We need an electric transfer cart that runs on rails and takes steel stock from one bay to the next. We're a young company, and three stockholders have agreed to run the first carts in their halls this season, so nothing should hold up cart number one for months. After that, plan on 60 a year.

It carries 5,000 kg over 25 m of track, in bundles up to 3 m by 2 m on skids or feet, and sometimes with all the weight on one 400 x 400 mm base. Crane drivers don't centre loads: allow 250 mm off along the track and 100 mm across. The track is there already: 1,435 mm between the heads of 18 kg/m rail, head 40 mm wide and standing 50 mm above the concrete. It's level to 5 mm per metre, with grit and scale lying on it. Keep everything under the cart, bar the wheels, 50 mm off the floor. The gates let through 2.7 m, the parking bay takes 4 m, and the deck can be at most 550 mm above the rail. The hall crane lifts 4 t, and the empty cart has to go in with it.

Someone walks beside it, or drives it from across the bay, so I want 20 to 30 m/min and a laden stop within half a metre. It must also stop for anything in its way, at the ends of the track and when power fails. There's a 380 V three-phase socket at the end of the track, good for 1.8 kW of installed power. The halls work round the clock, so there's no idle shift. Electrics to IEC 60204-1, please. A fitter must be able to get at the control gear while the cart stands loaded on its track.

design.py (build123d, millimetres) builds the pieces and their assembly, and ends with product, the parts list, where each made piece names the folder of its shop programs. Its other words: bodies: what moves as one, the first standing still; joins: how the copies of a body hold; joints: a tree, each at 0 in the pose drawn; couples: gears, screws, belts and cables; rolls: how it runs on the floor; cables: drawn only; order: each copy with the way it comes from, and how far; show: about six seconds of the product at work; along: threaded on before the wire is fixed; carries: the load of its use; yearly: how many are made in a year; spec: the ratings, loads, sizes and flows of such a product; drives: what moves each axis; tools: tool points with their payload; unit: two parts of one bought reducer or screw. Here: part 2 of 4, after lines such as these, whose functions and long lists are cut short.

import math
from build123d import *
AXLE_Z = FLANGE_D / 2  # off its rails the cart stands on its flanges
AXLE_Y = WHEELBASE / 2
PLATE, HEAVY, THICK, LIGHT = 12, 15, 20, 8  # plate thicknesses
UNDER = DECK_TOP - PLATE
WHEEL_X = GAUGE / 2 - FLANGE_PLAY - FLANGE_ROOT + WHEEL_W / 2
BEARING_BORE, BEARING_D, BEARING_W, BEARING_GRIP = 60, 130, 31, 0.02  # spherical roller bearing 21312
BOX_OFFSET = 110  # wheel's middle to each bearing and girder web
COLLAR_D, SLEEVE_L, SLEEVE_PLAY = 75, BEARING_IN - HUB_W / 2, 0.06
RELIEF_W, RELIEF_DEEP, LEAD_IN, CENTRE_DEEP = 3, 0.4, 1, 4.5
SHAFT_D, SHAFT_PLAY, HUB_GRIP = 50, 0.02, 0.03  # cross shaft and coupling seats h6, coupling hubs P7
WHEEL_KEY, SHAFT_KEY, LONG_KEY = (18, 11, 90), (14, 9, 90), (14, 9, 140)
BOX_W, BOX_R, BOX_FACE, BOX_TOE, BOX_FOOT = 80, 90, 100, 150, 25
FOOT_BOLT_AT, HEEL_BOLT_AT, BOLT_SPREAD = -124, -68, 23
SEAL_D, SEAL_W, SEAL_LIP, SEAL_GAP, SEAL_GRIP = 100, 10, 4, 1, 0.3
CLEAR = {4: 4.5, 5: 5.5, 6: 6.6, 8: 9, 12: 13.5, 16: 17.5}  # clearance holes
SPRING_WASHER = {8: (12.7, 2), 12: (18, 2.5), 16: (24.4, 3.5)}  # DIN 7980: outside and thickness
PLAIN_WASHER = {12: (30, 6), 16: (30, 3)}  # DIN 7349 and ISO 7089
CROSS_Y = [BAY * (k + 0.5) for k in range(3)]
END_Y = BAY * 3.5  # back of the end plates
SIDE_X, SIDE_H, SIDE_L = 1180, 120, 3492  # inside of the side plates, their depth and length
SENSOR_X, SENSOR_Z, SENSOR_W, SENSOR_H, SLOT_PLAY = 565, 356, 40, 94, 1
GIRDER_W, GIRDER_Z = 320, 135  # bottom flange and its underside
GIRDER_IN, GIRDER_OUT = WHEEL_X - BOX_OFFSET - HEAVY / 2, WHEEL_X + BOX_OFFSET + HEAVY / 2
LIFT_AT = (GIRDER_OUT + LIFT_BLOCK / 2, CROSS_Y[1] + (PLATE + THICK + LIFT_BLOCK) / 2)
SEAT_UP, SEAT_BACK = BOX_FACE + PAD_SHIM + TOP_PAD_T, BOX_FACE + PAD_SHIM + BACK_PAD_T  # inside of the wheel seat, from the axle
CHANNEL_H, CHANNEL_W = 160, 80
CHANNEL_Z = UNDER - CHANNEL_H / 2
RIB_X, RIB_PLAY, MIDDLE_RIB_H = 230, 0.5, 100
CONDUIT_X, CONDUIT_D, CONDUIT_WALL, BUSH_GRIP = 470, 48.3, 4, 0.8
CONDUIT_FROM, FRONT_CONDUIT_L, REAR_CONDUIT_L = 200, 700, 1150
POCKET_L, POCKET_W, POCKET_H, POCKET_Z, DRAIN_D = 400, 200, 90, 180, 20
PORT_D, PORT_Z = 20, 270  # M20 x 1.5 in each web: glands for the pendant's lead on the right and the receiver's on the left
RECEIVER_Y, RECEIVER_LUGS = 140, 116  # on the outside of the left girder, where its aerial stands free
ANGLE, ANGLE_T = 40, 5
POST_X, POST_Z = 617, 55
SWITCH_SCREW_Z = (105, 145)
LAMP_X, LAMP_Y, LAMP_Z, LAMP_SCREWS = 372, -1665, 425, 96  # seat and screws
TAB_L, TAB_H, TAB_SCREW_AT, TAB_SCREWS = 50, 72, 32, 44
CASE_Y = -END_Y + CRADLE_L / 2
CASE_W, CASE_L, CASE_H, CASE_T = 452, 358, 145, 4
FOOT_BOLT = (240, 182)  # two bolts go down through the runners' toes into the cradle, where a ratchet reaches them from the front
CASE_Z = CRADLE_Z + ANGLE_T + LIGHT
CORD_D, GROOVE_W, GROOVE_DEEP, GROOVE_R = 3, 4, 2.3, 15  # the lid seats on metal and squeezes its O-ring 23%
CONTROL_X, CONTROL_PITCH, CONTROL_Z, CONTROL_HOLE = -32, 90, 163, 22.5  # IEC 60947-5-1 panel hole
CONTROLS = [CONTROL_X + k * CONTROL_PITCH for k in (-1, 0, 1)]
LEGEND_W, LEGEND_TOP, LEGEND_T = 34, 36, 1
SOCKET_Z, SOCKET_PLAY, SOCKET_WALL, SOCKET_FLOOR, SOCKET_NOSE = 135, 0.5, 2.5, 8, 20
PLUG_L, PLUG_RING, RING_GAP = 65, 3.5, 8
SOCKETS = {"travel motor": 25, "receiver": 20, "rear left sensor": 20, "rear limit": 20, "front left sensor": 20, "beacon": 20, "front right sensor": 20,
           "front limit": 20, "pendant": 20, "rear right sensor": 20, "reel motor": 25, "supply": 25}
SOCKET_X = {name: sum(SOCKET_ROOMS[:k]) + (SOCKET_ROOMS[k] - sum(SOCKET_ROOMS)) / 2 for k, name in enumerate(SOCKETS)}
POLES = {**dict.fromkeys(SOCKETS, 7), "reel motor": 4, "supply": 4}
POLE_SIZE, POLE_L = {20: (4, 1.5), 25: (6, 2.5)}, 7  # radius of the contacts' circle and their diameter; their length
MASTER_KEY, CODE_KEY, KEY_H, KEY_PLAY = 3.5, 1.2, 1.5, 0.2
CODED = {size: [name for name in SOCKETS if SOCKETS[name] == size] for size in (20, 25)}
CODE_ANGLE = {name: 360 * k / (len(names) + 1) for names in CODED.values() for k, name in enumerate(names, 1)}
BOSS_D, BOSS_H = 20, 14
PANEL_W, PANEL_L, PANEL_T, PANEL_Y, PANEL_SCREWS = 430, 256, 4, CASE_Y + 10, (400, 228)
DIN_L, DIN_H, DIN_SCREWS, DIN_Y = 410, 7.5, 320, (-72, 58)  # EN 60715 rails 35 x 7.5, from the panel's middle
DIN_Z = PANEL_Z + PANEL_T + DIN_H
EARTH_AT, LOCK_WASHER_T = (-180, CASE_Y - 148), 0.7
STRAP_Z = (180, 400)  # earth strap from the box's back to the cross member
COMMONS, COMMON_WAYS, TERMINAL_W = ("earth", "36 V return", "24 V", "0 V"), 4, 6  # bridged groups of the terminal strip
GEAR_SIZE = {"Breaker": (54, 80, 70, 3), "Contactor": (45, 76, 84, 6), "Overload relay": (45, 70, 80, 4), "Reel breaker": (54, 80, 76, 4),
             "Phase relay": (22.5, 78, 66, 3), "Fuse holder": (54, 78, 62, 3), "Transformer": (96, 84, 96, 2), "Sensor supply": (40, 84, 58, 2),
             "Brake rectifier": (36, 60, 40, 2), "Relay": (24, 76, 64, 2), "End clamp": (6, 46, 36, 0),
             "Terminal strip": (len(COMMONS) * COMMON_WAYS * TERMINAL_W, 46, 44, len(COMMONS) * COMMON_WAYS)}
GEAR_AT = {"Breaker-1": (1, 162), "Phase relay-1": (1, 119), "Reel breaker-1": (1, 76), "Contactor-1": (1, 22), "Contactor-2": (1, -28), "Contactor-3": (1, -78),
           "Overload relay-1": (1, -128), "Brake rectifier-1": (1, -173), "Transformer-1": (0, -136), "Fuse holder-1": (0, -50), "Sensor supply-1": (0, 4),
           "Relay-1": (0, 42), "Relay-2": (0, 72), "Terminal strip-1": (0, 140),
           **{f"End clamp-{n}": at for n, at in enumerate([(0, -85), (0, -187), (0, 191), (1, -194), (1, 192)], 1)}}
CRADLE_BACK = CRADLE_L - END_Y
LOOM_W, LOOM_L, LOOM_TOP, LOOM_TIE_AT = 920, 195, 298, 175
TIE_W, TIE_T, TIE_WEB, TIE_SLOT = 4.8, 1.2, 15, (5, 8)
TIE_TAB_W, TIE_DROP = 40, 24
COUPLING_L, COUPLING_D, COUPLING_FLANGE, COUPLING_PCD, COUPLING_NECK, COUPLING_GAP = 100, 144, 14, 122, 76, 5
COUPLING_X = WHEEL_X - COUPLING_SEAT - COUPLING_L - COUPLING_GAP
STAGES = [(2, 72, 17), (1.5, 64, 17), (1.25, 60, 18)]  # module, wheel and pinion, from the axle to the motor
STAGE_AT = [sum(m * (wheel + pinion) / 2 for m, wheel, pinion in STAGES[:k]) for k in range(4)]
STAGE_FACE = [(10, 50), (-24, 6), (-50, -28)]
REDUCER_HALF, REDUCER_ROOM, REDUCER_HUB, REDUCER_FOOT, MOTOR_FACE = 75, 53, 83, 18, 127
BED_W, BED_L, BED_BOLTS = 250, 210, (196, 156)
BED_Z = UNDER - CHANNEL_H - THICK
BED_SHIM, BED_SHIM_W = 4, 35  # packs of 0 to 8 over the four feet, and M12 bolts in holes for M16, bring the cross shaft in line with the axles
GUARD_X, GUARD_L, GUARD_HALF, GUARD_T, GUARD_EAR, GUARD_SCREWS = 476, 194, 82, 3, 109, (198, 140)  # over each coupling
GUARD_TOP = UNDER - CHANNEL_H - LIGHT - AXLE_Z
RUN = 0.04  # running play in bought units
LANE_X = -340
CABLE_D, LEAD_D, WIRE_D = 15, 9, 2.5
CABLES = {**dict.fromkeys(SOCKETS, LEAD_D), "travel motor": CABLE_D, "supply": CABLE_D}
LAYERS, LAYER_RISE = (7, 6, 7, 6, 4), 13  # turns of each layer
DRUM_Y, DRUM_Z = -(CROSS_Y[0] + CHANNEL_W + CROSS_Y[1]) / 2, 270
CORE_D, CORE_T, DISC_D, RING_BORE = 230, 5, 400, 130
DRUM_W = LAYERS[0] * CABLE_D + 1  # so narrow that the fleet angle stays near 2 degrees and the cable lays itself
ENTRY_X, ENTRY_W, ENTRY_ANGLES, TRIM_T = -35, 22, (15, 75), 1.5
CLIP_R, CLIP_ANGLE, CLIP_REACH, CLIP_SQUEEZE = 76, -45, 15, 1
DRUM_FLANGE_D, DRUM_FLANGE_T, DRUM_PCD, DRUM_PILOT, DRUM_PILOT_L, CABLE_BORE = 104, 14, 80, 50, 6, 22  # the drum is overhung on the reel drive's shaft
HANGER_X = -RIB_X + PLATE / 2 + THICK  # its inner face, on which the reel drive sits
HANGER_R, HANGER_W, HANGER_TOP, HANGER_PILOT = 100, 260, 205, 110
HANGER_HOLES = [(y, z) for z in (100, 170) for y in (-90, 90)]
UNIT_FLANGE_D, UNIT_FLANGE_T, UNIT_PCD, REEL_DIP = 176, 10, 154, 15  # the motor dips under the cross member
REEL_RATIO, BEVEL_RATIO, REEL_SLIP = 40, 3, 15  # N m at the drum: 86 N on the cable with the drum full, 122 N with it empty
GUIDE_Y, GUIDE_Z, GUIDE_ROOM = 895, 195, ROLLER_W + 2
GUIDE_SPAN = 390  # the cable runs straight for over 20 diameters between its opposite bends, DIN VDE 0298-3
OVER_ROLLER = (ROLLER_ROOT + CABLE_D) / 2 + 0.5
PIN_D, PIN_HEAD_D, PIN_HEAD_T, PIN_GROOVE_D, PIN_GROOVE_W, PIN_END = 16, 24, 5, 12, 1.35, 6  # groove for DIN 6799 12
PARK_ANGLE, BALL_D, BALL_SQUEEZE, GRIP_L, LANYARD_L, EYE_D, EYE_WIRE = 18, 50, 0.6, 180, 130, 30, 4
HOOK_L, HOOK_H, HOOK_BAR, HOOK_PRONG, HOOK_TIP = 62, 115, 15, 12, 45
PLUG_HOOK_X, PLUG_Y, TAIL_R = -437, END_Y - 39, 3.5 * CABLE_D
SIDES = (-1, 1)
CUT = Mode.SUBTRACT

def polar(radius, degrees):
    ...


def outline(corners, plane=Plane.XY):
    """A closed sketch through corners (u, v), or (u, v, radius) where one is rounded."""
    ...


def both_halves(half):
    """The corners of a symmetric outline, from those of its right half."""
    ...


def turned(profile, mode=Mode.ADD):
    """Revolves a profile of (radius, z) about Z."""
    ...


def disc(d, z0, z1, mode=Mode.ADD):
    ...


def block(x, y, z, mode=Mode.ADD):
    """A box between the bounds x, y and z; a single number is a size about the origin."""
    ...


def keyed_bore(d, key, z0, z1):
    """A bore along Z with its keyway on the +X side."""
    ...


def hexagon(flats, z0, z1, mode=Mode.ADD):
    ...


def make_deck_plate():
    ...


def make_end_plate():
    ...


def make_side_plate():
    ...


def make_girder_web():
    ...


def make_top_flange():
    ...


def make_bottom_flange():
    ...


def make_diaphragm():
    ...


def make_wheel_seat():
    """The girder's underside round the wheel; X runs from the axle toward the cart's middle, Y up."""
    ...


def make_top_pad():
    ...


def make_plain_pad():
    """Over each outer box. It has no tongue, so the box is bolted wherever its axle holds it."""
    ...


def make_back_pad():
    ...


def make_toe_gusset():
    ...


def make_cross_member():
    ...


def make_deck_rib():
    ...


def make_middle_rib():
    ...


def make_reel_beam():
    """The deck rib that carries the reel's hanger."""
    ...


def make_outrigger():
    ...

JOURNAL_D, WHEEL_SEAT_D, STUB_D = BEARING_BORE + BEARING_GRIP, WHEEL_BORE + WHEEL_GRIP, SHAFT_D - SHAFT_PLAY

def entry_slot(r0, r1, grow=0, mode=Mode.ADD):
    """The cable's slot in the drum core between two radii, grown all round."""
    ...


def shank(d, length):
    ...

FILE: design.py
def make_cap_screw(d, length):  # ISO 4762
    head, socket = {5: (8.5, 4), 6: (10, 5), 8: (13, 6), 12: (18, 10), 16: (24, 14)}[d]
    with BuildPart() as piece:
        disc(head, 0, d)
        chamfer(piece.edges().sort_by(Axis.Z)[-1], d / 12)
        hexagon(socket, 0.45 * d, d, CUT)
        shank(d, length)
    return piece.part


def make_hex_bolt(d, length):  # ISO 4017
    flats, height = {8: (13, 5.3), 12: (18, 7.5)}[d]
    with BuildPart() as piece:
        hexagon(flats, 0, height)
        shank(d, length)
    return piece.part


def make_pan_screw(d, length):  # ISO 7045
    with BuildPart() as piece:
        turned([(0, 0), (d, 0), (d, 0.77 * d, 0.4 * d), (0, 0.77 * d)])
        with PolarLocations(0, 2, 0, 180):
            block(d, d / 5, (0.4 * d, d), CUT)
        shank(d, length)
    return piece.part


def make_set_screw(d, length):  # ISO 4026
    with BuildPart() as piece:
        shank(d, length)
        hexagon(d / 2, -d / 2, 0, CUT)
    return piece.part


def make_nut(d, flats, height):
    with BuildPart() as piece:
        hexagon(flats, 0, height)
        Hole(d / 2)
    return piece.part


def make_lock_nut(d):  # ISO 7040
    flats, nut, height = {5: (8, 4.7, 6.2), 8: (13, 6.8, 9.2)}[d]
    with BuildPart() as piece:
        hexagon(flats, 0, nut)
        disc(0.94 * flats, nut, height)
        Hole(d / 2)
    return piece.part


def make_plain_washer(d):
    outside, t = PLAIN_WASHER[d]
    with BuildPart() as piece:
        disc(outside, 0, t)
        Hole((d + 1) / 2)
    return piece.part


def make_bed_shim():
    """Its slot opens toward +Y. The leaves of the pack are drawn as one"""
    with BuildPart() as piece:
        with BuildSketch():
            RectangleRounded(BED_SHIM_W, BED_SHIM_W, 3)
            SlotCenterPoint((0, BED_SHIM_W), (0, 0), 13, mode=CUT)
        extrude(amount=BED_SHIM)
    return piece.part


def make_cable_tie(d):
    """Round a cable along Y that lies on z = 0, and round the web between two slots."""
    r, half = d / 2, TIE_WEB / 2
    x, rise = polar(r, 90 - 2 * math.degrees(math.atan(r / half)))
    with BuildSketch(Plane.XZ) as held:
        with BuildLine():
            Polyline((-x, r + rise), (-half, 0), (-half, -ANGLE_T), (half, -ANGLE_T), (half, 0), (x, r + rise))
            ThreePointArc((x, r + rise), (0, d), (-x, r + rise))
        make_face()
    with BuildPart() as piece:
        extrude(offset(held.sketch, TIE_T, mode=Mode.PRIVATE), amount=TIE_W / 2, both=True)
        extrude(held.sketch, amount=TIE_W, both=True, mode=CUT)
        block(7, 8, (-ANGLE_T - 6, -ANGLE_T - TIE_T / 2))
    return piece.part


def make_spring_washer(d):  # DIN 7980, pressed flat
    outside, t = SPRING_WASHER[d]
    with BuildPart() as piece:
        disc(outside, 0, t)
        Hole(d / 2 + 0.1)
        block((0, outside), 0.8, (0, t), CUT)
    return piece.part


def make_key(width, height, length):  # DIN 6885 A; it stands on x = 0
    with BuildPart() as piece:
        with BuildSketch(Plane.YZ):
            SlotOverall(length, width, rotation=90)
        extrude(amount=height)
    return piece.part


def make_circlip(groove, outside, t):  # DIN 471
    with BuildPart() as piece:
        disc(outside, 0, t)
        Hole(groove / 2)
        block((0, outside), groove / 12, (0, t), CUT)
    return piece.part


def make_e_clip():  # DIN 6799 12
    with BuildPart() as piece:
        disc(23, 0, 1.3)
        Hole(PIN_GROOVE_D / 2)
        block((0, 12), 10.4, (0, 1.3), CUT)
    return piece.part


def make_bearing_outer_ring():
    r, half = BEARING_D / 2, BEARING_W / 2
    with BuildPart() as piece:
        turned([(56, -half), (r - 2, -half), (r, 2 - half), (r, half - 2), (r - 2, half), (56, half), (59, 6), (59, -6)])
    return piece.part


def make_bearing_inner_ring():
    """Its two rows of rollers are drawn as their envelope"""
    r, half = BEARING_BORE / 2, BEARING_W / 2
    upper = [(r, half - 2), (r + 2, half), (41, half), (41, half - 3), (57 - 2 * RUN, half - 3), (59 - RUN, 6), (59 - RUN, 1), (45, 1)]
    with BuildPart() as piece:
        turned([*upper, *[(x, -z) for x, z in reversed(upper)]])
    return piece.part


def make_shaft_seal():
    lip, r = COLLAR_D / 2 - SEAL_GRIP, (SEAL_D + SEAL_GRIP) / 2
    with BuildPart() as piece:
        turned([(r, 0), (r, -SEAL_W), (r - 2.5, -SEAL_W), (r - 2.5, -2.5), (lip + 4, -2.5), (lip + 3, -8), (lip, -8), (lip, -7), (lip + 2, 0)])
    return piece.part


def make_grease_nipple():
    with BuildPart() as piece:
        turned([(0, -5.5), (4, -5.5), (4, 3), (2.4, 5), (2.4, 6.5), (3.25, 8), (2, 10), (0, 10)])
        hexagon(9, 0, 2.5)
        Hole(1)
    return piece.part


# ================================================================ travel drive, bought
HUB_SCREW_AT = 12  # from the hub's back


def make_coupling_half():
    """The flange's face is on z = 0. The crowned hub rocks in its toothed sleeve; they are drawn as one"""
    back, neck = COUPLING_GAP + COUPLING_L, COUPLING_NECK / 2
    with BuildPart() as piece:
        turned([(0, COUPLING_GAP), (43, COUPLING_GAP), (43, 0), (COUPLING_D / 2, 0), (COUPLING_D / 2, COUPLING_FLANGE), (50, COUPLING_FLANGE, 2),
                (50, 56, 4), (neck + 2, 56), (neck + 2, 50), (neck, 50), (neck, back), (0, back)])
        keyed_bore(STUB_D - HUB_GRIP, SHAFT_KEY, 0, back)
        with PolarLocations(COUPLING_PCD / 2, 6, 0):
            Hole(CLEAR[8] / 2)
        with Locations(Location((0, 0, back - HUB_SCREW_AT), (0, -90, 0))):
            disc(8, 0, neck, CUT)
    return piece.part


SHAFT_COLLAR_D = 80


def make_shaft_collar():  # DIN 705 A
    with BuildPart() as piece:
        disc(SHAFT_COLLAR_D, -9, 9)
        Hole(SHAFT_D / 2)
        with Locations(Rotation(0, -90, 0)):
            disc(10, 0, SHAFT_COLLAR_D, CUT)
    return piece.part


def gear_blank(stage, pinion=False):
    """A gear of the reducer, drawn to its pitch circle"""
    module, wheel_teeth, pinion_teeth = STAGES[stage]
    disc(module * (pinion_teeth if pinion else wheel_teeth) - 0.5, *STAGE_FACE[stage])


OUTPUT_BEARING, SHAFT_BEARING, MOTOR_BEARING = (65, 100, 18), (20, 47, 14), (25, 52, 15)


def gear_train_outline(large, small):
    """Round the output's and the motor's axis, with straight flanks."""
    lean = math.degrees(math.acos((large - small) / STAGE_AT[3]))
    (ax, ay), (bx, by) = polar(large, lean), polar(small, lean)
    with BuildSketch() as sketch:
        with BuildLine():
            ThreePointArc((ax, ay), (-large, 0), (ax, -ay))
            Line((ax, -ay), (STAGE_AT[3] + bx, -by))
            ThreePointArc((STAGE_AT[3] + bx, -by), (STAGE_AT[3] + small, 0), (STAGE_AT[3] + bx, by))
            Line((STAGE_AT[3] + bx, by), (ax, ay))
        make_face()
    return sketch.sketch


def make_reducer_case():
    """About its hollow output; X runs toward the motor's axis, Y up."""
    foot, motor = BED_Z - BED_SHIM - AXLE_Z, STAGE_AT[3]
    with BuildPart() as piece:
        extrude(gear_train_outline(95, 70), amount=REDUCER_HALF, both=True)
        block(BED_BOLTS[1] - 30, (40, foot), 2 * REDUCER_HALF - 20)
        block(BED_BOLTS[1] + 36, (foot - REDUCER_FOOT, foot), BED_BOLTS[0] + 36)
        with Locations((motor, 0)):
            disc(124, -MOTOR_FACE, -REDUCER_HALF)
            disc(200, -MOTOR_FACE, 12 - MOTOR_FACE)
            disc(130, -MOTOR_FACE, 4 - MOTOR_FACE, CUT)  # IEC 90 B5 spigot
            disc(40, -MOTOR_FACE, 0, CUT)
        disc(126, -REDUCER_HALF - 4, REDUCER_HALF + 4)
        with Locations(Location((motor + 70, 0, 20), (0, 90, 0))):
            disc(24, -4, 7)  # oil plug
        extrude(gear_train_outline(85, 60), amount=REDUCER_ROOM, both=True, mode=CUT)
        disc(OUTPUT_BEARING[1], -REDUCER_ROOM - OUTPUT_BEARING[2], REDUCER_ROOM + OUTPUT_BEARING[2], CUT)
        Hole(OUTPUT_BEARING[0] / 2 + 0.2)
        with Locations(*[(at, 0) for at in STAGE_AT[1:3]]):
            disc(SHAFT_BEARING[1], -REDUCER_ROOM - SHAFT_BEARING[2], REDUCER_ROOM + SHAFT_BEARING[2], CUT)
        with Locations(Plane.XZ.offset(-foot)):
            with GridLocations(BED_BOLTS[1], BED_BOLTS[0], 2, 2):
                disc(CLEAR[16], 0, REDUCER_FOOT, CUT)
    return piece.part


def make_unit_bearing(bore, outside, width):
    """A sealed ball bearing inside a bought unit, drawn in one piece"""
    r, rim_r, ring = (bore + RUN) / 2, outside / 2, (outside - bore) / 7
    with BuildPart() as piece:
        turned([(r, 0), (r + ring, 0), (r + ring, 1), (rim_r - ring, 1), (rim_r - ring, 0), (rim_r, 0), (rim_r, width), (rim_r - ring, width),
                (rim_r - ring, width - 1), (r + ring, width - 1), (r + ring, width), (r, width)])
    return piece.part


def make_reducer_output():
    with BuildPart() as piece:
        disc(OUTPUT_BEARING[0], -REDUCER_HUB, REDUCER_HUB)
        disc(OUTPUT_BEARING[0] + 8, RUN - REDUCER_ROOM, REDUCER_ROOM - RUN)
        gear_blank(0)
        keyed_bore(SHAFT_D, LONG_KEY, -REDUCER_HUB, REDUCER_HUB)
    return piece.part


def make_reducer_shaft(stage):
    """Carries the pinion of the stage before it and the wheel of its own."""
    end = REDUCER_ROOM + SHAFT_BEARING[2] - 1
    with BuildPart() as piece:
        disc(SHAFT_BEARING[0], -end, end)
        disc(SHAFT_BEARING[0] + 3, RUN - REDUCER_ROOM, REDUCER_ROOM - RUN)
        gear_blank(stage - 1, pinion=True)
        gear_blank(stage)
    return piece.part


# Along the motor, from its flange
MOTOR_BEARINGS, STATOR, BRAKE_AT, COWL = (12, 222), (75, 190), 240, (200, 336)
BRAKE_PLATE_AT, BRAKE_GAP, BRAKE_PCD, SPRING_PCD, SPRING_L = BRAKE_AT + 10, 0.4, 132, 104, 24
MAGNET_AT = BRAKE_PLATE_AT + 8 + BRAKE_GAP
MOTOR_GLAND = (0, 112, 185)


def make_motor_frame():
    with BuildPart() as piece:
        turned([(0, -3.5), (65, -3.5), (65, 0), (100, 0), (100, 12), (58, 12, 4), (58, 34), (75, 44), (75, BRAKE_AT, 3), (0, BRAKE_AT)])
        with PolarLocations(0, 24, 7.5):
            block((72, 88), 3, (48, COWL[0] + 12))
        with PolarLocations(165 / 2, 4, 45):
            disc(16, 12, 22)  # heads of the flange screws
        block(92, (70, 132), (62, 160))  # terminal box, its lid and gland
        block(98, (132, 138), (59, 163))
        with Locations(MOTOR_GLAND[:2]):
            disc(30, 160, MOTOR_GLAND[2])
        disc(130, 46, MOTOR_BEARINGS[1] - 2, CUT)
        disc(MOTOR_BEARING[1], MOTOR_BEARINGS[0], MOTOR_BEARINGS[1] + MOTOR_BEARING[2], CUT)
        Hole(MOTOR_BEARING[0] / 2 + 0.5)
    return piece.part


def make_stator(outside, bore, z0, z1, head):
    """The stack with its winding heads."""
    r, b = outside / 2, bore / 2
    with BuildPart() as piece:
        turned([(b, z0), (b + 3, z0), (b + 3, z0 - head, 4), (r - 4, z0 - head, 4), (r - 4, z0), (r, z0), (r, z1), (r - 4, z1),
                (r - 4, z1 + head, 4), (b + 3, z1 + head, 4), (b + 3, z1), (b, z1)])
    return piece.part


def make_motor_rotor():
    module, _, teeth = STAGES[2]
    with BuildPart() as piece:
        disc(module * teeth - 0.5, -MOTOR_FACE - STAGE_FACE[2][1], -50)
        disc(24, -50, 0)
        disc(MOTOR_BEARING[0], 0, COWL[1] - 10)
        disc(MOTOR_BEARING[0] + 6, MOTOR_BEARINGS[0] + MOTOR_BEARING[2] + RUN, MOTOR_BEARINGS[1] - RUN)
        disc(79.2, *STATOR)
    return piece.part


def brake_teeth(z0, z1, mode):
    disc(38, z0, z1, mode)
    with PolarLocations(0, 16):
        block((17, 22), 3.5, (z0, z1), mode)


def make_brake_hub():
    with BuildPart() as piece:
        brake_teeth(BRAKE_AT + 1, BRAKE_AT + 17, Mode.ADD)
        disc(MOTOR_BEARING[0], BRAKE_AT, MAGNET_AT, CUT)
    return piece.part


def make_brake_disc():
    with BuildPart() as piece:
        disc(116, BRAKE_AT + RUN, BRAKE_PLATE_AT - RUN)
        brake_teeth(BRAKE_AT, BRAKE_PLATE_AT, CUT)
    return piece.part


def make_brake_plate():
    with BuildPart() as piece:
        disc(146, BRAKE_PLATE_AT, MAGNET_AT - BRAKE_GAP)
        disc(56, BRAKE_PLATE_AT, MAGNET_AT, CUT)
        with PolarLocations(BRAKE_PCD / 2, 4, 45):
            disc(10, BRAKE_PLATE_AT, MAGNET_AT, CUT)
    return piece.part


def make_brake_magnet():
    with BuildPart() as piece:
        disc(146, MAGNET_AT, MAGNET_AT + 36)
        disc(44, MAGNET_AT, COWL[1], CUT)
        turned([(29, MAGNET_AT), (44, MAGNET_AT), (44, MAGNET_AT + 3), (29, MAGNET_AT + 3)], CUT)  # potted coil
        with PolarLocations(SPRING_PCD / 2, 4):
            disc(11, MAGNET_AT, MAGNET_AT - BRAKE_GAP + SPRING_L, CUT)
        with PolarLocations(BRAKE_PCD / 2, 4, 45):
            disc(10, BRAKE_AT, MAGNET_AT + 41)  # screws on their spacers
    return piece.part


def make_brake_spring():
    with BuildPart() as piece:
        disc(10, 0, SPRING_L)
        Hole(3.2)
    return piece.part


def make_motor_fan():
    with BuildPart() as piece:
        disc(120, COWL[1] - 34, COWL[1] - 31)
        disc(40, COWL[1] - 34, COWL[1] - 10)
        with PolarLocations(0, 9):
            block((19, 80), 2.5, (COWL[1] - 33, COWL[1] - 10))
        disc(MOTOR_BEARING[0], 0, COWL[1], CUT)
    return piece.part


def make_fan_cowl():
    with BuildPart() as piece:
        turned([(88.02, COWL[0]), (89.5, COWL[0]), (89.5, COWL[1], 10), (0, COWL[1]), (0, COWL[1] - 1.5), (88.02, COWL[1] - 1.5, 8.5)])
        for radius, count in ((24, 10), (40, 16), (56, 22)):
            with PolarLocations(radius, count):
                block(11, 10, (COWL[1] - 2, COWL[1]), CUT)
    return piece.part


# ================================================================ cable reel, bought
# Along the main shaft, from the hanger's inner face
DRUM_FLANGE_AT = LANE_X + DRUM_W / 2 + LIGHT - HANGER_X
MAIN_BEARING, MAIN_BEARINGS, BEVEL_AT, GEAR_CASE_END = (50, 80, 16), (-52, 130), 80, 150
BEVEL_R, BEVEL_FACE, BRANCH_AT, PINION_SHAFT, RING_SHAFT, RING_END = 54, 14, 70, 30, 40, 100
REEL_GLAND, REEL_STATOR = (-112, 0, 250), (215, 280)  # along the motor, from the main shaft


def make_reel_gear_case():
    """Its flange stands on z = 0, the snout points toward the drum, the motor's seat toward +X."""
    with BuildPart() as piece:
        disc(96, MAIN_BEARINGS[0] - 5, -THICK)
        disc(HANGER_PILOT, -THICK, 0)
        disc(UNIT_FLANGE_D, 0, UNIT_FLANGE_T)
        with PolarLocations(UNIT_PCD / 2, 4, 45):
            Hole(CLEAR[8] / 2)
        disc(130, UNIT_FLANGE_T, GEAR_CASE_END)
        with Locations(Location((0, 0, BEVEL_AT), (0, 90, 0))):
            disc(84, 0, BRANCH_AT)
            disc(PINION_SHAFT + 2 * RUN, 0, BRANCH_AT, CUT)
        disc(116, 30, MAIN_BEARINGS[1] - 5, CUT)
        disc(MAIN_BEARING[1], MAIN_BEARINGS[0], MAIN_BEARINGS[1] + MAIN_BEARING[2], CUT)
        Hole(MAIN_BEARING[0] / 2 + 0.2)
    return piece.part


def make_reel_drive_output():
    """The hollow main shaft with the drum's flange and the bevel wheel, drawn to its pitch cone"""
    inner, first = BEVEL_R - BEVEL_FACE, DRUM_FLANGE_AT - DRUM_PILOT_L
    cone = lambda r: (r, BEVEL_AT - r / BEVEL_RATIO - 0.25)
    with BuildPart() as piece:
        disc(DRUM_PILOT, first, DRUM_FLANGE_AT)
        chamfer(piece.edges().sort_by(Axis.Z)[0], LEAD_IN)
        disc(DRUM_FLANGE_D, DRUM_FLANGE_AT, DRUM_FLANGE_AT + DRUM_FLANGE_T)
        with PolarLocations(DRUM_PCD / 2, 4, 45):
            Hole(8 / 2)
        disc(MAIN_BEARING[0], DRUM_FLANGE_AT, GEAR_CASE_END)
        disc(MAIN_BEARING[0] + 8, MAIN_BEARINGS[0] + MAIN_BEARING[2] + RUN, MAIN_BEARINGS[1] - RUN)
        turned([(0, BEVEL_AT - 30), (BEVEL_R, BEVEL_AT - 30), cone(BEVEL_R), cone(inner), (0, cone(inner)[1])])
        disc(RING_SHAFT, GEAR_CASE_END, GEAR_CASE_END + RING_END)
        Hole(CABLE_BORE / 2)
        disc(25, first, first + 14, CUT)  # M25 x 1.5 for the cable's gland
    return piece.part


def make_reel_drive_case():
    """Planetary stage, coupling and motor in line; Z runs from the main shaft's axis."""
    with BuildPart() as piece:
        turned([(0, BRANCH_AT), (42, BRANCH_AT), (42, 74), (62, 74), (62, 112), (65, 112), (65, 176), (54, 180), (54, 305), (62, 305), (62, 342, 10), (0, 342)])
        with PolarLocations(0, 16, 11.25):
            block((52, 62), 3, (184, 305))
        block((-92, -50), 64, (215, 285))  # terminal box and gland
        with Locations(Location((0, 0, REEL_GLAND[2]), (0, -90, 0))):
            disc(22, 92, -REEL_GLAND[0])
        turned([(0, BRANCH_AT), (PINION_SHAFT / 2 + RUN, BRANCH_AT), (PINION_SHAFT / 2 + RUN, 78), (54, 78), (54, 106), (7.5 + RUN, 106), (7.5 + RUN, 126), (59, 126),
                (59, 168), (7.5 + RUN, 168), (7.5 + RUN, 190), (48, 190), (48, 304), (7.5 + RUN, 304), (7.5 + RUN, 326), (0, 326)], CUT)
    return piece.part


def make_reel_pinion():
    """The bevel pinion on the last planet carrier."""
    inner = BEVEL_R - BEVEL_FACE
    with BuildPart() as piece:
        turned([(0, inner), (inner / BEVEL_RATIO - 0.25, inner), (BEVEL_R / BEVEL_RATIO - 0.25, BEVEL_R), (0, BEVEL_R)])
        disc(PINION_SHAFT, BEVEL_R, 79)
        disc(102, 78 + RUN, 94.5)
    return piece.part


def make_hysteresis_disc():
    """On the sun shaft of the first planetary stage."""
    with BuildPart() as piece:
        turned([(0, 95), (12, 95), (12, 106 - RUN), (7.5, 106 - RUN), (7.5, 126 + RUN), (18, 126 + RUN), (18, 134), (55, 134), (55, 144), (0, 144)])
    return piece.part


def make_reel_motor_rotor():
    """With the coupling's magnet disc on its end."""
    with BuildPart() as piece:
        turned([(0, 144.3), (55, 144.3), (55, 160), (18, 160), (18, 168 - RUN), (7.5, 168 - RUN), (7.5, 190 + RUN), (11, 190 + RUN), (11, REEL_STATOR[0]),
                (27.6, REEL_STATOR[0]), (27.6, REEL_STATOR[1]), (7.5, REEL_STATOR[1]), (7.5, 324), (0, 324)])
    return piece.part


RING_AT = [22 + 20 * k for k in range(4)]  # from the gear case's end
BRUSH_FLOOR, SLIP_GLAND = 3, (-88, 0, 50)


def make_slip_ring_cover():
    with BuildPart() as piece:
        turned([(0, 0), (65, 0), (65, RING_END + 15, 10), (0, RING_END + 15)])
        with Locations(Location((0, 0, SLIP_GLAND[2]), (0, -90, 0))):
            disc(30, 0, -SLIP_GLAND[0])
        turned([(0, 0), (27, 0), (27, BRUSH_FLOOR), (62, BRUSH_FLOOR), (62, RING_END + 12, 7), (0, RING_END + 12)], CUT)
    return piece.part


def make_slip_rings():
    """They ride on the main shaft's end and have no bearing of their own."""
    with BuildPart() as piece:
        disc(62, BRUSH_FLOOR + 5, RING_END)
        for z in RING_AT:
            disc(76, z - 6, z + 6)
        Hole(RING_SHAFT / 2)
    return piece.part


def make_brush_holder():
    """Four carbon brushes on a post that stands on the cover's floor."""
    with BuildPart() as piece:
        block((48, 58), 16, (BRUSH_FLOOR, RING_AT[-1] + 10))
        for z in RING_AT:
            block((38 + RUN, 50), 10, (z - 4, z + 4))
    return piece.part


LAYER_R = [(CORE_D + CABLE_D) / 2 + k * LAYER_RISE for k in range(len(LAYERS))]
FIRST_TURN = -(LAYERS[0] - 1) * CABLE_D / 2
LAST_TURN = FIRST_TURN + (LAYERS[-1] - 1) * CABLE_D


def make_cable_coil():
    """27.5 m of cable in five layers, of which more than three turns stay on the drum after 25 m; the turns are drawn as rings"""
    with BuildPart() as piece:
        with BuildSketch(Plane.XZ):
            with Locations(*[(LAYER_R[k], FIRST_TURN + (n + k % 2 / 2) * CABLE_D) for k, turns in enumerate(LAYERS) for n in range(turns)]):
                Circle(CABLE_D / 2)
            inside, full, top, end = LAYER_R[0] - 2, LAYER_R[-2] + 2, LAYER_R[-1] + 2, -FIRST_TURN - 2
            Polygon((inside, -end), (top, -end), (top, LAST_TURN + 5), (full, LAST_TURN + 5), (full, end), (inside, end), align=None)
        revolve(axis=Axis.Z)
        entry_slot(CORE_D / 3, CORE_D / 2 + TRIM_T + 1, TRIM_T + 1, CUT)
    return piece.part


def make_stop_ball():
    """Two rubber halves screwed together over the cable and the end of its grip; it can't pass between the guide's cheeks. They are drawn as one"""
    with BuildPart() as piece:
        Sphere(BALL_D / 2)
        Hole(CABLE_D / 2)
        disc(CABLE_D + EYE_WIRE - BALL_SQUEEZE, 0, BALL_D, CUT)
    return piece.part


def make_cable_grip():
    """A wire mesh sleeve along Z that tightens on the sheath, with a lanyard from its side to the eye, at the origin."""
    r, ring = CABLE_D / 2 + EYE_WIRE / 2, (EYE_D + EYE_WIRE) / 2
    start, end = Vector(r, 0, -LANYARD_L - 10), Vector(0, 0, -ring)
    with BuildPart() as piece:
        disc(2 * r, -LANYARD_L - GRIP_L, -LANYARD_L)
        with Locations(Plane(start, z_dir=end - start)):
            disc(EYE_WIRE - 1, 0, (end - start).length)
        disc(CABLE_D, -LANYARD_L - GRIP_L, -LANYARD_L, CUT)
        Torus(ring, EYE_WIRE / 2, rotation=(90, 0, 0))
    return piece.part


def make_cable_clip():
    """A one-hole saddle; the screw is at the origin."""
    at, r, top = CLIP_REACH, CABLE_D / 2, CABLE_D - CLIP_SQUEEZE
    with BuildPart() as piece:
        extrude(outline([(-6, 0), (at - r, 0), (at - r, top, 7), (at + r, top, 7), (at + r, 3), (at + r + 1, 3), (at + r + 1, top + 1, 8),
                         (at - r - 1, top + 1, 8), (at - r - 1, 1), (-6, 1)], Plane.XZ), amount=7, both=True)
        Hole(CLEAR[5] / 2)
    return piece.part


def make_slot_grommet():
    """Edge trim round the slot in the drum core."""
    outside, inside = CORE_D / 2, CORE_D / 2 - CORE_T
    with BuildPart() as piece:
        entry_slot(inside, outside)
        entry_slot(outside, outside + TRIM_T, TRIM_T)
        entry_slot(inside - TRIM_T, inside, TRIM_T)
        entry_slot(CORE_D / 3, CORE_D, -TRIM_T, CUT)
    return piece.part


def make_conduit_bush():
    """Its lip lies on the tube's end at z = 0."""
    bore = CONDUIT_D / 2 - CONDUIT_WALL
    with BuildPart() as piece:
        turned([(bore - 1.5, -15), (bore - 0.5, -15), (bore + BUSH_GRIP / 2, -12), (bore + BUSH_GRIP / 2, 0), (CONDUIT_D / 2, 0), (CONDUIT_D / 2, 5, 2), (bore - 1.5, 5, 2)])
    return piece.part


PLUG_R = 33

def make_supply_plug():  # IEC 60309, 16 A, 3P + E
    with BuildPart() as piece:
        turned([(0, 0), (15, 0), (17, 24), (27, 40), (PLUG_R, 88), (PLUG_R, 98), (24.5, 98), (24.5, 135), (22, 135), (22, 100), (0, 100)])
        with PolarLocations(13, 4):
            disc(5, 100, 132)
        block((23, 28), 6, (98, 112))
    return piece.part


# ================================================================ controls, beacon and switches, bought
BARREL_L = LEGEND_T + CASE_T + 10


def make_legend_plate():
    with BuildPart() as piece:
        extrude(outline(both_halves([(LEGEND_W / 2, -LEGEND_W / 2, 16), (LEGEND_W / 2, LEGEND_TOP, 8)])), amount=LEGEND_T)
        Hole(CONTROL_HOLE / 2)
    return piece.part


def make_control_body():
    with BuildPart() as piece:
        turned([(7, -BARREL_L), (11, -BARREL_L), (11, 0), (17.5, 0), (17.5, 13, 2), (12, 13), (12, 5), (7, 5)])
    return piece.part


def make_selector_knob():
    with BuildPart() as piece:
        turned([(0, -10), (7 - RUN, -10), (7 - RUN, 5), (11.5, 5), (11.5, 13.5), (20, 13.5), (19, 22, 2), (0, 22)])
        extrude(outline([(-17, -6, 3), (10, -8), (29, 0, 2), (10, 8), (-17, 6, 3)], Plane.XY.offset(15)), amount=15)
    return piece.part


def make_start_button():
    with BuildPart() as piece:
        turned([(0, -9), (7 - RUN, -9), (7 - RUN, 9), (11.7, 9), (11.7, 15, 1.5), (0, 15)])
    return piece.part


def make_stop_button():
    with BuildPart() as piece:
        turned([(0, -9), (7 - RUN, -9), (7 - RUN, 9), (11.7, 9), (11.7, 21), (20, 21), (20, 29, 4), (9, 32, 30), (0, 32)])
    return piece.part


CONTACT_L = 40


def make_contact_block():
    """It screws onto the control's barrel and draws it against the wall."""
    with BuildPart() as piece:
        disc(30, 0, 12)
        block(30, 36, (12, CONTACT_L))
        disc(22, 0, 12, CUT)
    return piece.part


LAMP_BASE, CAGE_R, CAGE_WIRE, CAGE_DOME = 95, 55, 4, 185  # down from the beacon's seat
CAGE_HOOPS = [(139, 53), (193, 52), (226, 34)]
LAMP_GLAND = (0, -74, 45)


def make_beacon_base():
    with BuildPart() as piece:
        with BuildSketch():
            RectangleRounded(116, 116, 10)
        extrude(amount=8)
        turned([(0, 8), (52, 8), (52, LAMP_BASE - 16), (59, LAMP_BASE - 16), (59, LAMP_BASE), (0, LAMP_BASE)])
        with Locations(Location((0, 0, LAMP_GLAND[2]), (90, 0, 0))):
            disc(22, 0, -LAMP_GLAND[1])
        with GridLocations(LAMP_SCREWS, LAMP_SCREWS, 2, 2):
            Hole(CLEAR[6] / 2)
    return piece.part


def make_beacon_lens():
    with BuildPart() as piece:
        turned([(44, LAMP_BASE), (44, 212, 30), (0, 212), (0, 208), (40, 208, 26), (40, LAMP_BASE)])
    return piece.part


def make_beacon_cage():
    """Four bows of wire, three hoops and a button where the bows meet."""
    with BuildPart() as piece:
        disc(14, CAGE_DOME + CAGE_R - 4, CAGE_DOME + CAGE_R + 2.5)
        for k in range(4):
            with BuildLine(Plane.XZ.rotated((0, 0, 90 * k))) as bow:
                Line((CAGE_R, LAMP_BASE), (CAGE_R, CAGE_DOME))
                CenterArc((0, CAGE_DOME), CAGE_R, 0, 86)
            with BuildSketch(Plane.XY.offset(LAMP_BASE)):
                with Locations(polar(CAGE_R, 90 * k)):
                    Circle(CAGE_WIRE / 2)
            sweep(path=bow.wire())
        for z, radius in CAGE_HOOPS:
            with Locations((0, 0, z)):
                Torus(radius, 1.75, rotation=(0, 0, 45))
    return piece.part


SENSOR_L, SENSOR_PROUD = 64, 2
WINDOW = ((-15, 15), (-22, 41))


def make_sensor_housing():
    """Its face on z = 0, its body toward -Z."""
    with BuildPart() as piece:
        block(SENSOR_W, SENSOR_H, (-SENSOR_L, 0))
        block(*WINDOW, (-6, 0), CUT)
        disc(16, -SENSOR_L - 14, -SENSOR_L)
        with Locations((0, -34)):
            disc(8, 0, 1)  # status light
        with Locations(*[Location((0, s * TAB_SCREWS / 2, -SENSOR_PROUD - PLATE - TAB_SCREW_AT), (0, 90, 0)) for s in SIDES]):
            Hole(5 / 2)
    return piece.part


def make_sensor_optics():
    with BuildPart() as piece:
        block(*WINDOW, (-6, -1))
        with Locations((0, -6), (0, 24)):
            disc(20, -1, 0)
    return piece.part


LEVER_Z, LEVER_L, SWITCH_TOP, SWITCH_MID = 64, 40, 200, 28


def make_limit_switch():
    """Its back on x = 0 and its body toward -X; the gland is uppermost."""
    with BuildPart() as piece:
        extrude(outline([(0, 84), (0, 162, 6), (-40, 166, 6), (-57, 145, 6), (-54, 84, 4)], Plane.XZ), amount=19, both=True)
        with Locations((-SWITCH_MID, 0)):
            disc(26, 160, SWITCH_TOP)
            with Locations((4, 0)):
                disc(32, LEVER_Z, 84)
        with Locations(Location((-40, 0, LEVER_Z), (0, 90, 0))):
            disc(33, 0, 30)
            disc(10, 0, 22, CUT)
        with Locations(Location((-44, 0, 150), (0, -45, 0))):
            disc(10, 0, 22)  # earth screw
        with Locations(*[Location((0, 0, z), (0, 90, 0)) for z in SWITCH_SCREW_Z]):
            disc(5, -14, 0, CUT)
    return piece.part


def make_limit_lever():
    """Its shaft along Z, its arm toward +X."""
    with BuildPart() as piece:
        disc(10 - RUN, -21, 0)
        disc(15, 0, 26)
        block((0, LEVER_L + 5), 12, (18, 25))
        with Locations((LEVER_L, 0)):
            disc(8, 18, 26)
            disc(18, 25, 37)
    return piece.part


def make_pendant():
    with BuildPart() as piece:
        block(230, 66, (0, 54))
        fillet(piece.edges().filter_by(Axis.Z), 14)
        with Locations(Location((-115, 0, 27), (0, -90, 0))):
            disc(22, 0, 30)
        with Locations((-78, 0)):
            disc(38, 54, 70)  # stop key
        with Locations((-20, 0), (28, 0), (76, 0)):
            disc(24, 54, 60)
    return piece.part


def make_radio_handset():
    with BuildPart() as piece:
        block(180, 50, (0, 42))
        fillet(piece.edges().filter_by(Axis.Z), 12)
        with Locations((-62, 0)):
            disc(32, 42, 58)  # latching stop key
        with Locations((24, 0)):
            with GridLocations(36, 22, 3, 2):
                disc(15, 42, 46)
    return piece.part


RECEIVER_GLAND = (0, 85, 48)


def make_radio_receiver():
    """Its back on z = 0, its lugs along X, its gland toward +Y."""
    with BuildPart() as piece:
        block(90, 130, (0, 66))
        fillet(piece.edges().filter_by(Axis.Z), 8)
        with BuildSketch():
            SlotCenterToCenter(RECEIVER_LUGS, 22)
        extrude(amount=4)
        with GridLocations(RECEIVER_LUGS, 0, 2, 1):
            Hole(CLEAR[6] / 2)
        with Locations(Location((0, 0, RECEIVER_GLAND[2]), (-90, 0, 0))):
            disc(20, 0, RECEIVER_GLAND[1])
        turned([(0, 66), (8, 66), (8, 86), (5, 92), (4, 226, 3), (0, 226)])  # whip aerial
    return piece.part


# ================================================================ inside the control box, bought
GLAND_L, GASKET_T, GASKET_ROOM = 30, 2, 1.6


def make_gland(size, cable):
    with BuildPart() as piece:
        turned([(0, -11), (size / 2, -11), (size / 2, 8), (size / 2 + 2, 8), (size / 2 + 2, GLAND_L, 5), (0, GLAND_L)])
        hexagon(size + 5, 0, 5)
        Hole(cable / 2 + 0.1)
    return piece.part


def pole_at(name, number):
    return polar(POLE_SIZE[SOCKETS[name]][0], 360 * number / POLES[name])


def pins_or_sleeves(name, mode):
    """A connector's pins, or the sleeves that take them. The half that stays live has the sleeves: on the supply the cable's, on all others the box's."""
    way, play = 1 if name == "supply" else -1, KEY_PLAY * (mode == CUT)
    with Locations(*[pole_at(name, n) for n in range(POLES[name])]):
        disc(POLE_SIZE[SOCKETS[name]][1] + play, *sorted((SOCKET_FLOOR, SOCKET_FLOOR + way * (POLE_L + play))), mode)


def coding(name, mode):
    """The two keys on the wall of a socket's well, or their ways in the plug's nose."""
    well, play = SOCKETS[name] / 2 - SOCKET_WALL, KEY_PLAY * (mode == CUT)
    for angle, width in ((0, MASTER_KEY), (CODE_ANGLE[name], CODE_KEY)):
        with Locations(Rotation(0, 0, angle)):
            block((well - KEY_H - play, well + 0.5), width + 2 * play, (SOCKET_FLOOR, SOCKET_NOSE), mode)


def make_socket(name):
    """Its flange lies on the wall at z = 0; the plug's ring screws onto the nose."""
    size = SOCKETS[name]
    with BuildPart() as piece:
        disc(size, -11, SOCKET_NOSE)
        hexagon(size + 7, 0, 5)
        turned([(size / 2, 0), (size / 2 + 3, 0), (size / 2 + 3, GASKET_ROOM), (size / 2, GASKET_ROOM)], CUT)
        disc(size - 2 * SOCKET_WALL, SOCKET_FLOOR, SOCKET_NOSE, CUT)
        coding(name, Mode.ADD)
        pins_or_sleeves(name, Mode.ADD if name == "supply" else CUT)
    return piece.part


def make_socket_gasket(size):
    """In the recess under its socket's flange, which squeezes it by a fifth."""
    with BuildPart() as piece:
        disc(size + 4.5, (GASKET_ROOM - GASKET_T) / 2, (GASKET_ROOM + GASKET_T) / 2)
        Hole(size / 2)
    return piece.part


def make_plug(name):
    """About its socket; insert, ring and gland are drawn as one"""
    r = SOCKETS[name] / 2
    nose, ring = r - SOCKET_WALL - KEY_PLAY, r + PLUG_RING
    with BuildPart() as piece:
        turned([(0, SOCKET_FLOOR), (nose - 0.5, SOCKET_FLOOR), (nose, SOCKET_FLOOR + 0.5), (nose, SOCKET_NOSE), (r, SOCKET_NOSE), (r, 7), (ring, 7),
                (ring, SOCKET_NOSE + 6), (r + 1, SOCKET_NOSE + 8), (r + 1, PLUG_L, 4), (0, PLUG_L)])
        coding(name, CUT)
        pins_or_sleeves(name, CUT if name == "supply" else Mode.ADD)
        disc(CABLES[name] + 0.2, PLUG_L - 20, PLUG_L, CUT)
    return piece.part


def make_lid_seal():
    """The O-ring as it lies in its groove, about its middle plane."""
    with BuildSketch() as groove:
        RectangleRounded(CASE_W, CASE_L, GROOVE_R)
    with BuildPart() as piece:
        with BuildSketch(Plane.XZ):
            with Locations((CASE_W / 2, 0)):
                Circle(CORD_D / 2)
        sweep(path=groove.sketch.wire())
    return piece.part


def make_din_rail():
    with BuildPart() as piece:
        extrude(outline(both_halves([(13.5, 0), (13.5, DIN_H - 1), (17.5, DIN_H - 1), (17.5, DIN_H), (12.5, DIN_H), (12.5, 1)]), Plane.YZ), amount=DIN_L / 2, both=True)
        with GridLocations(DIN_SCREWS, 0, 2, 1):
            Hole(CLEAR[4] / 2)
    return piece.part


ENTRY_DEEP = 6


def terminal_at(kind, side, pole):
    """Where a wire ends in the side of a device that stands on its rail: side 1 is the line side, -1 the load side."""
    width, depth, height, poles = GEAR_SIZE[kind]
    return Vector((pole + 0.5) * width / poles - width / 2, side * (depth / 2 - ENTRY_DEEP), 0.7 * height - 10)


BAR_AT = [(terminal_at("Terminal strip", 1, k * COMMON_WAYS) + terminal_at("Terminal strip", -1, (k + 1) * COMMON_WAYS - 1)) / 2 for k in range(len(COMMONS))]
CURRENT_BAR = (COMMON_WAYS * TERMINAL_W - 3, GEAR_SIZE["Terminal strip"][1] - 2 * ENTRY_DEEP, 2)


def make_switchgear(kind):
    """A device that clips onto a 35 mm rail whose top is z = 0; wires go in at its sides, under the screws."""
    width, depth, height, poles = GEAR_SIZE[kind]
    shoulder, nose = 0.7 * height, depth / 2 - 14
    ends = [terminal_at(kind, side, pole) for side in SIDES for pole in range(poles)]
    with BuildPart() as piece:
        extrude(outline(both_halves([(17.55, 0), (17.55, -1.05), (17, -1.05), (18, -2.5), (depth / 2, -2.5), (depth / 2, shoulder), (nose, shoulder), (nose, height)]),
                        Plane.YZ), amount=width / 2, both=True)
        with Locations(*[(end.X, end.Y, shoulder) for end in ends] or [(0, 0, height)]):
            disc(4.5, -3, 0, CUT)
        if ends:
            with Locations(*[Plane(end, z_dir=(0, end.Y, 0)) for end in ends]):
                disc(4, 0, ENTRY_DEEP, CUT)
        if "reaker" in kind:
            block(width - 12, 8, (height, height + 8))
    return piece.part


def make_current_bar():
    """The brass link that bridges one group of terminals."""
    with BuildPart() as piece:
        block(*CURRENT_BAR)
    return piece.part


def make_terminal_strip():
    with BuildPart() as piece:
        add(make_switchgear("Terminal strip"))
        with Locations(*BAR_AT):
            block(*CURRENT_BAR, CUT)
    return piece.part


def make_toothed_washer():  # DIN 6798 A 6.4
    with BuildPart() as piece:
        disc(9, 0, LOCK_WASHER_T)
        with PolarLocations(4.5, 12):
            block(2, 1.6, (0, LOCK_WASHER_T))
        Hole(3.2)
    return piece.part


def make_earth_lug():
    with BuildPart() as piece:
        disc(12, 0, 1)
        block((5, 20), 6, (0, 1))
        block((12, 20), 6, (1, 5))
        Hole(3.2)
    return piece.part


# ================================================================ places
def frame(origin, x, z):
    return Plane(origin, x_dir=x, z_dir=z).location


def lengthwise(x, y=0, z=0, s=1):
    """For an upright plate that runs along the track: its X along s * y, its Y up."""
    return frame((x, y, z), (0, s, 0), (s, 0, 0))


def crosswise(x, y, z=0, s=1):
    """For an upright plate that runs across the track: its X along s * x, its Y up."""
    return frame((x, y, z), (s, 0, 0), (0, -s, 0))


def on_axis(x, y, z, s):
    """For a round piece whose Z points along s * x, with its X up."""
    return frame((x, y, z), (0, 0, 1), (s, 0, 0))


def lifted(places, z):
    return [place * Pos(0, 0, z) for place in places]


def on_washers(places, d):
    return lifted(places, SPRING_WASHER[d][1])


def on_plain(places, d):
    return lifted(places, PLAIN_WASHER[d][1])


def spot(place, *point):
    return (place * Pos(*point)).position


def circle(places, pcd, count, start, z):
    return [place * Pos(*polar(pcd / 2, start + 360 / count * k), z) for place in places for k in range(count)]


OVER = Rot(180, 0, 0)
CORNERS = [(sx, sy) for sy in SIDES for sx in SIDES]  # front left, front right, rear left, rear right
BOXES = [(sx, sy, k) for sx, sy in CORNERS for k in SIDES]  # inner, then outer
WHEELS = [on_axis(sx * WHEEL_X, sy * AXLE_Y, AXLE_Z, sx) for sx, sy in CORNERS]
BOX_PLACES = [lengthwise(sx * (WHEEL_X + k * BOX_OFFSET), sy * AXLE_Y, AXLE_Z, -sy) for sx, sy, k in BOXES]
PAD_PLACES = [place * Location((0, SEAT_UP, 0), (90, 0, 0)) for place in BOX_PLACES]
BEARINGS = [on_axis(sx * (WHEEL_X + k * BOX_OFFSET), sy * AXLE_Y, AXLE_Z, sx * k) for sx, sy, k in BOXES]  # Z away from the wheel
DRIVEN_BOXES = [n for n, (_, sy, k) in enumerate(BOXES) if sy > 0 and k < 0]  # the axle runs on through these
BLIND_BOXES = [n for n in range(len(BOXES)) if n not in DRIVEN_BOXES]
NEAR_COVERS = [place * OVER * Pos(0, 0, BOX_W / 2) for place in BEARINGS]
FAR_COVERS = lifted(BEARINGS, BOX_W / 2)
SEAL_COVERS = NEAR_COVERS + [FAR_COVERS[n] for n in DRIVEN_BOXES]
COUPLINGS = [on_axis(sx * COUPLING_X, AXLE_Y, AXLE_Z, sx * k) for sx in SIDES for k in SIDES]  # on the cross shaft, then on the axle
COUPLING_BOLTS = circle(COUPLINGS[::2], COUPLING_PCD, 6, 0, COUPLING_FLANGE)
COUPLING_NUTS = circle([place * OVER for place in COUPLINGS[::2]], COUPLING_PCD, 6, 0, COUPLING_FLANGE)
CROSS_SHAFT = on_axis(0, AXLE_Y, AXLE_Z, 1)
COLLARS = [CROSS_SHAFT * Pos(0, 0, RIB_X + s * (REDUCER_HUB + 9)) for s in SIDES]
GUARDS = [lengthwise(sx * GUARD_X, AXLE_Y, AXLE_Z, sy) for sx in SIDES for sy in SIDES]  # front half, then rear half
GUARD_ENDS = [place * Pos(0, 0, z) for place in GUARDS for z in (-GUARD_L / 2 - GUARD_T, GUARD_L / 2)]
GUARD_ROOFS = [place * Location((0, GUARD_TOP, 0), (-90, 0, 0)) for place in GUARDS[::2]]
RIBS = [lengthwise(sx * RIB_X, sy * y, CHANNEL_Z, sy) for sy in SIDES for y in CROSS_Y for sx in SIDES]  # the first carries the reel
LIFTS = [Pos(sx * LIFT_AT[0], sy * LIFT_AT[1], UNDER) for sx, sy in CORNERS]
REDUCER = lengthwise(RIB_X, AXLE_Y, AXLE_Z)
MOTOR = lengthwise(RIB_X - MOTOR_FACE, AXLE_Y + STAGE_AT[3], AXLE_Z, -1)
DRUM = on_axis(LANE_X, DRUM_Y, DRUM_Z, 1)
MAIN_SHAFT = on_axis(HANGER_X, DRUM_Y, DRUM_Z, 1)
REEL_WAY = (0, *polar(1, -REEL_DIP))
REEL_DRIVE = frame(MAIN_SHAFT.position, REEL_WAY, (1, 0, 0))
REEL_MOTOR, SLIP_RING = REEL_DRIVE * Location((0, 0, BEVEL_AT), (0, 90, 0)), REEL_DRIVE * Pos(0, 0, GEAR_CASE_END)
CLIP = DRUM * Rot(0, 0, CLIP_ANGLE) * Pos(CLIP_R, 0, -DRUM_W / 2)
ROLLERS = [on_axis(LANE_X, GUIDE_Y + s * GUIDE_SPAN / 2, GUIDE_Z, 1) for s in SIDES]
PARK_WAY = Vector(0, *polar(1, PARK_ANGLE))
PARKED = frame(ROLLERS[1].position + Vector(0, *polar(OVER_ROLLER, PARK_ANGLE - 90)), (1, 0, 0), PARK_WAY)  # where the cable leaves the second roller
EYE = PARKED * Pos(0, 0, (END_Y - HOOK_L + HOOK_PRONG - PARKED.position.Y) / PARK_WAY.Y - (EYE_D - 1.5) / 2)
BALL, SLEEVE = EYE * Pos(0, 0, -LANYARD_L - GRIP_L), EYE * Pos(0, 0, -LANYARD_L - GRIP_L / 2)
HOOKS = [lengthwise(LANE_X, END_Y, round(EYE.position.Z) - HOOK_BAR - 8, -1), lengthwise(PLUG_HOOK_X, END_Y, UNDER - HOOK_H, -1)]
TAIL_TOP = UNDER - HOOK_H + HOOK_BAR + CABLE_D / 2
PLUG_AT = Vector(PLUG_HOOK_X - TAIL_R, PLUG_Y, TAIL_TOP - TAIL_R)
PANELS = [crosswise(x, CASE_Y - CASE_L / 2, CONTROL_Z) for x in CONTROLS]
BEZELS = lifted(PANELS, LEGEND_T)
SOCKET_PLACES = {name: crosswise(x, CASE_Y + CASE_L / 2, SOCKET_Z, -1) * Rot(0, 0, 90) for name, x in SOCKET_X.items()}
LOOM_TIES = {name: Pos(x, CRADLE_BACK + LOOM_TIE_AT, LOOM_TOP) for name, x in SOCKET_X.items()}
TAB_Z = UNDER - CHANNEL_H - TIE_DROP
TIE_TABS = [frame((-RIB_X - PLATE / 2 - TIE_DROP, MOTOR.position.Y - CABLE_D / 2, TAB_Z + 44), (1, 0, 0), (0, 1, 0)),  # travel motor cable
            frame((312, -CROSS_Y[1] - CHANNEL_W / 2, TAB_Z), (0, 0, 1), (1, 0, 0)),  # supply cable
            frame((200, -CROSS_Y[0] - CHANNEL_W / 2, TAB_Z), (0, 0, 1), (0, -1, 0)),  # reel motor cable, twice
            frame((360, -CROSS_Y[1] - CHANNEL_W / 2, TAB_Z), (0, 0, 1), (1, 0, 0))]
RECEIVER_PLACE = on_axis(-GIRDER_OUT - BOSS_H, RECEIVER_Y, PORT_Z, -1) * Rot(0, 0, 180)
RECEIVER_SCREWS = [RECEIVER_PLACE * Pos(s * RECEIVER_LUGS / 2, 0) for s in SIDES]
BOSSES = [(i * PANEL_SCREWS[0] / 2, PANEL_Y + j * PANEL_SCREWS[1] / 2) for i, j in CORNERS]
GEAR_PLACES = {name: Pos(x, PANEL_Y + DIN_Y[rail], DIN_Z) for name, (rail, x) in GEAR_AT.items()}
BEACON = Pos(LAMP_X, LAMP_Y, LAMP_Z) * OVER
SENSORS = [crosswise(sx * SENSOR_X, sy * (END_Y + PLATE + SENSOR_PROUD), SENSOR_Z, -sy) for sx, sy in CORNERS]
LIMITS = [Rot(0, 0, turn) * Pos(POST_X, ANGLE / 2 - END_Y, 0) for turn in (0, 180)]
LEVERS = [place * on_axis(-40, 0, LEVER_Z, -1) for place in LIMITS]
PENDANT = Pos(GIRDER_OUT + 70, 25, POCKET_Z + ANGLE_T) * Rot(0, 0, 90)
PORTS = {s: [on_axis(s * GIRDER_IN, 0, PORT_Z, -s), on_axis(s * GIRDER_OUT, 0, PORT_Z, s)] for s in SIDES}
EARTH_BOSSES = [Pos(*EARTH_AT, CASE_Z + CASE_T), crosswise(0, CASE_Y + CASE_L / 2, STRAP_Z[0], -1) * Rot(0, 0, 90),
                crosswise(0, -CROSS_Y[2], STRAP_Z[1], -1) * Rot(0, 0, -90)]
EARTH_LUGS = lifted(EARTH_BOSSES, BOSS_H)
FOOT_BOLTS = [place * Location((FOOT_BOLT_AT, BOX_FACE - BOX_FOOT, s * BOLT_SPREAD), (90, 0, 0)) for place in BOX_PLACES for s in SIDES]
HEEL_BOLTS = [place * Location((SEAT_BACK + HEAVY, HEEL_BOLT_AT, s * BOLT_SPREAD), (0, 90, 0)) for place in BOX_PLACES for s in SIDES]
BED_SHIMS = [Pos(RIB_X + i * BED_BOLTS[0] / 2, AXLE_Y + j * BED_BOLTS[1] / 2, BED_Z - BED_SHIM) * Rot(0, 0, 90 + 90 * j) for i, j in CORNERS]
REDUCER_BOLTS = [place * Pos(0, 0, -REDUCER_FOOT) * OVER for place in BED_SHIMS]
HANGER_BOLTS = [on_axis(HANGER_X, DRUM_Y + y, DRUM_Z + z, 1) for y, z in HANGER_HOLES]
DRUM_BOLTS = circle([DRUM * OVER], DRUM_PCD, 4, 45, -DRUM_W / 2)
UNIT_SCREWS = circle([REEL_DRIVE], UNIT_PCD, 4, 45, UNIT_FLANGE_T)
BOX_SCREWS = [Pos(s * FOOT_BOLT[0], CASE_Y - FOOT_BOLT[1], CASE_Z) for s in SIDES]
CONDUIT_ENDS = [(-CONDUIT_FROM - FRONT_CONDUIT_L, -1), (-CONDUIT_FROM, 1), (CONDUIT_FROM, -1), (CONDUIT_FROM + REAR_CONDUIT_L, 1)]  # y, and the way it opens


def on_shaft(places, length):
    """For set screws of this length whose points bear on a shaft, opposite its key."""
    return [place * Location((-STUB_D / 2 - length, 0, 0), (0, -90, 0)) for place in places]


def with_gear(kind):
    return [place for name, place in GEAR_PLACES.items() if name.startswith(kind)]


def sockets_of(size):
    return [SOCKET_PLACES[name] for name in CODED[size]]


def ties_of(d):
    return [place for name, place in LOOM_TIES.items() if CABLES[name] == d]


def copies(piece, places):
    return [place * piece for place in places]


if __name__ == "__main__":
    assembly = Compound(children=[
        Pos(0, 0, UNDER) * make_deck_plate(),  # Deck plate-1
        *copies(make_end_plate(), [crosswise(0, s * END_Y, 0, -s) for s in SIDES]),  # End plate
        *copies(make_side_plate(), [lengthwise(s * SIDE_X, 0, 0, s) for s in SIDES]),  # Side plate
        *copies(make_girder_web(), [lengthwise(s * (WHEEL_X + k * BOX_OFFSET)) for s in SIDES for k in SIDES]),  # Girder web
        *copies(make_top_flange(), [Pos(s * WHEEL_X, 0, UNDER - THICK) for s in SIDES]),  # Top flange
        *copies(make_bottom_flange(), [Pos(s * WHEEL_X, 0, GIRDER_Z) for s in SIDES]),  # Bottom flange
        *copies(make_diaphragm(), [crosswise(s * WHEEL_X, sy * (y + PLATE / 2)) for s in SIDES for sy in SIDES for y in CROSS_Y[:2]]),  # Diaphragm
        *copies(make_wheel_seat(), [lengthwise(sx * WHEEL_X, sy * AXLE_Y, AXLE_Z, -sy) for sx, sy in CORNERS]),  # Wheel seat
        *copies(make_top_pad(), PAD_PLACES[::2]),  # Top pad
        *copies(make_plain_pad(), PAD_PLACES[1::2]),  # Plain pad
        *copies(make_back_pad(), [place * frame((SEAT_BACK, 0, 0), (0, 1, 0), (-1, 0, 0)) for place in BOX_PLACES]),  # Back pad
        *copies(make_toe_gusset(), [place * Pos(SEAT_BACK + HEAVY, GIRDER_Z - AXLE_Z) for place in BOX_PLACES]),  # Toe gusset
        *copies(make_cross_member(), [on_axis(0, sy * y, CHANNEL_Z, -sy) for sy in SIDES for y in CROSS_Y]),  # Cross member
        *copies(make_deck_rib(), RIBS[1:]),  # Deck rib
        RIBS[0] * make_reel_beam(),  # Reel beam-1
        *copies(make_middle_rib(), [lengthwise(s * RIB_X) for s in SIDES]),  # Middle rib
        *copies(make_outrigger(), [crosswise(0, sy * (CROSS_Y[0] + PLATE / 2), 0, sx) for sx, sy in CORNERS]),  # Outrigger
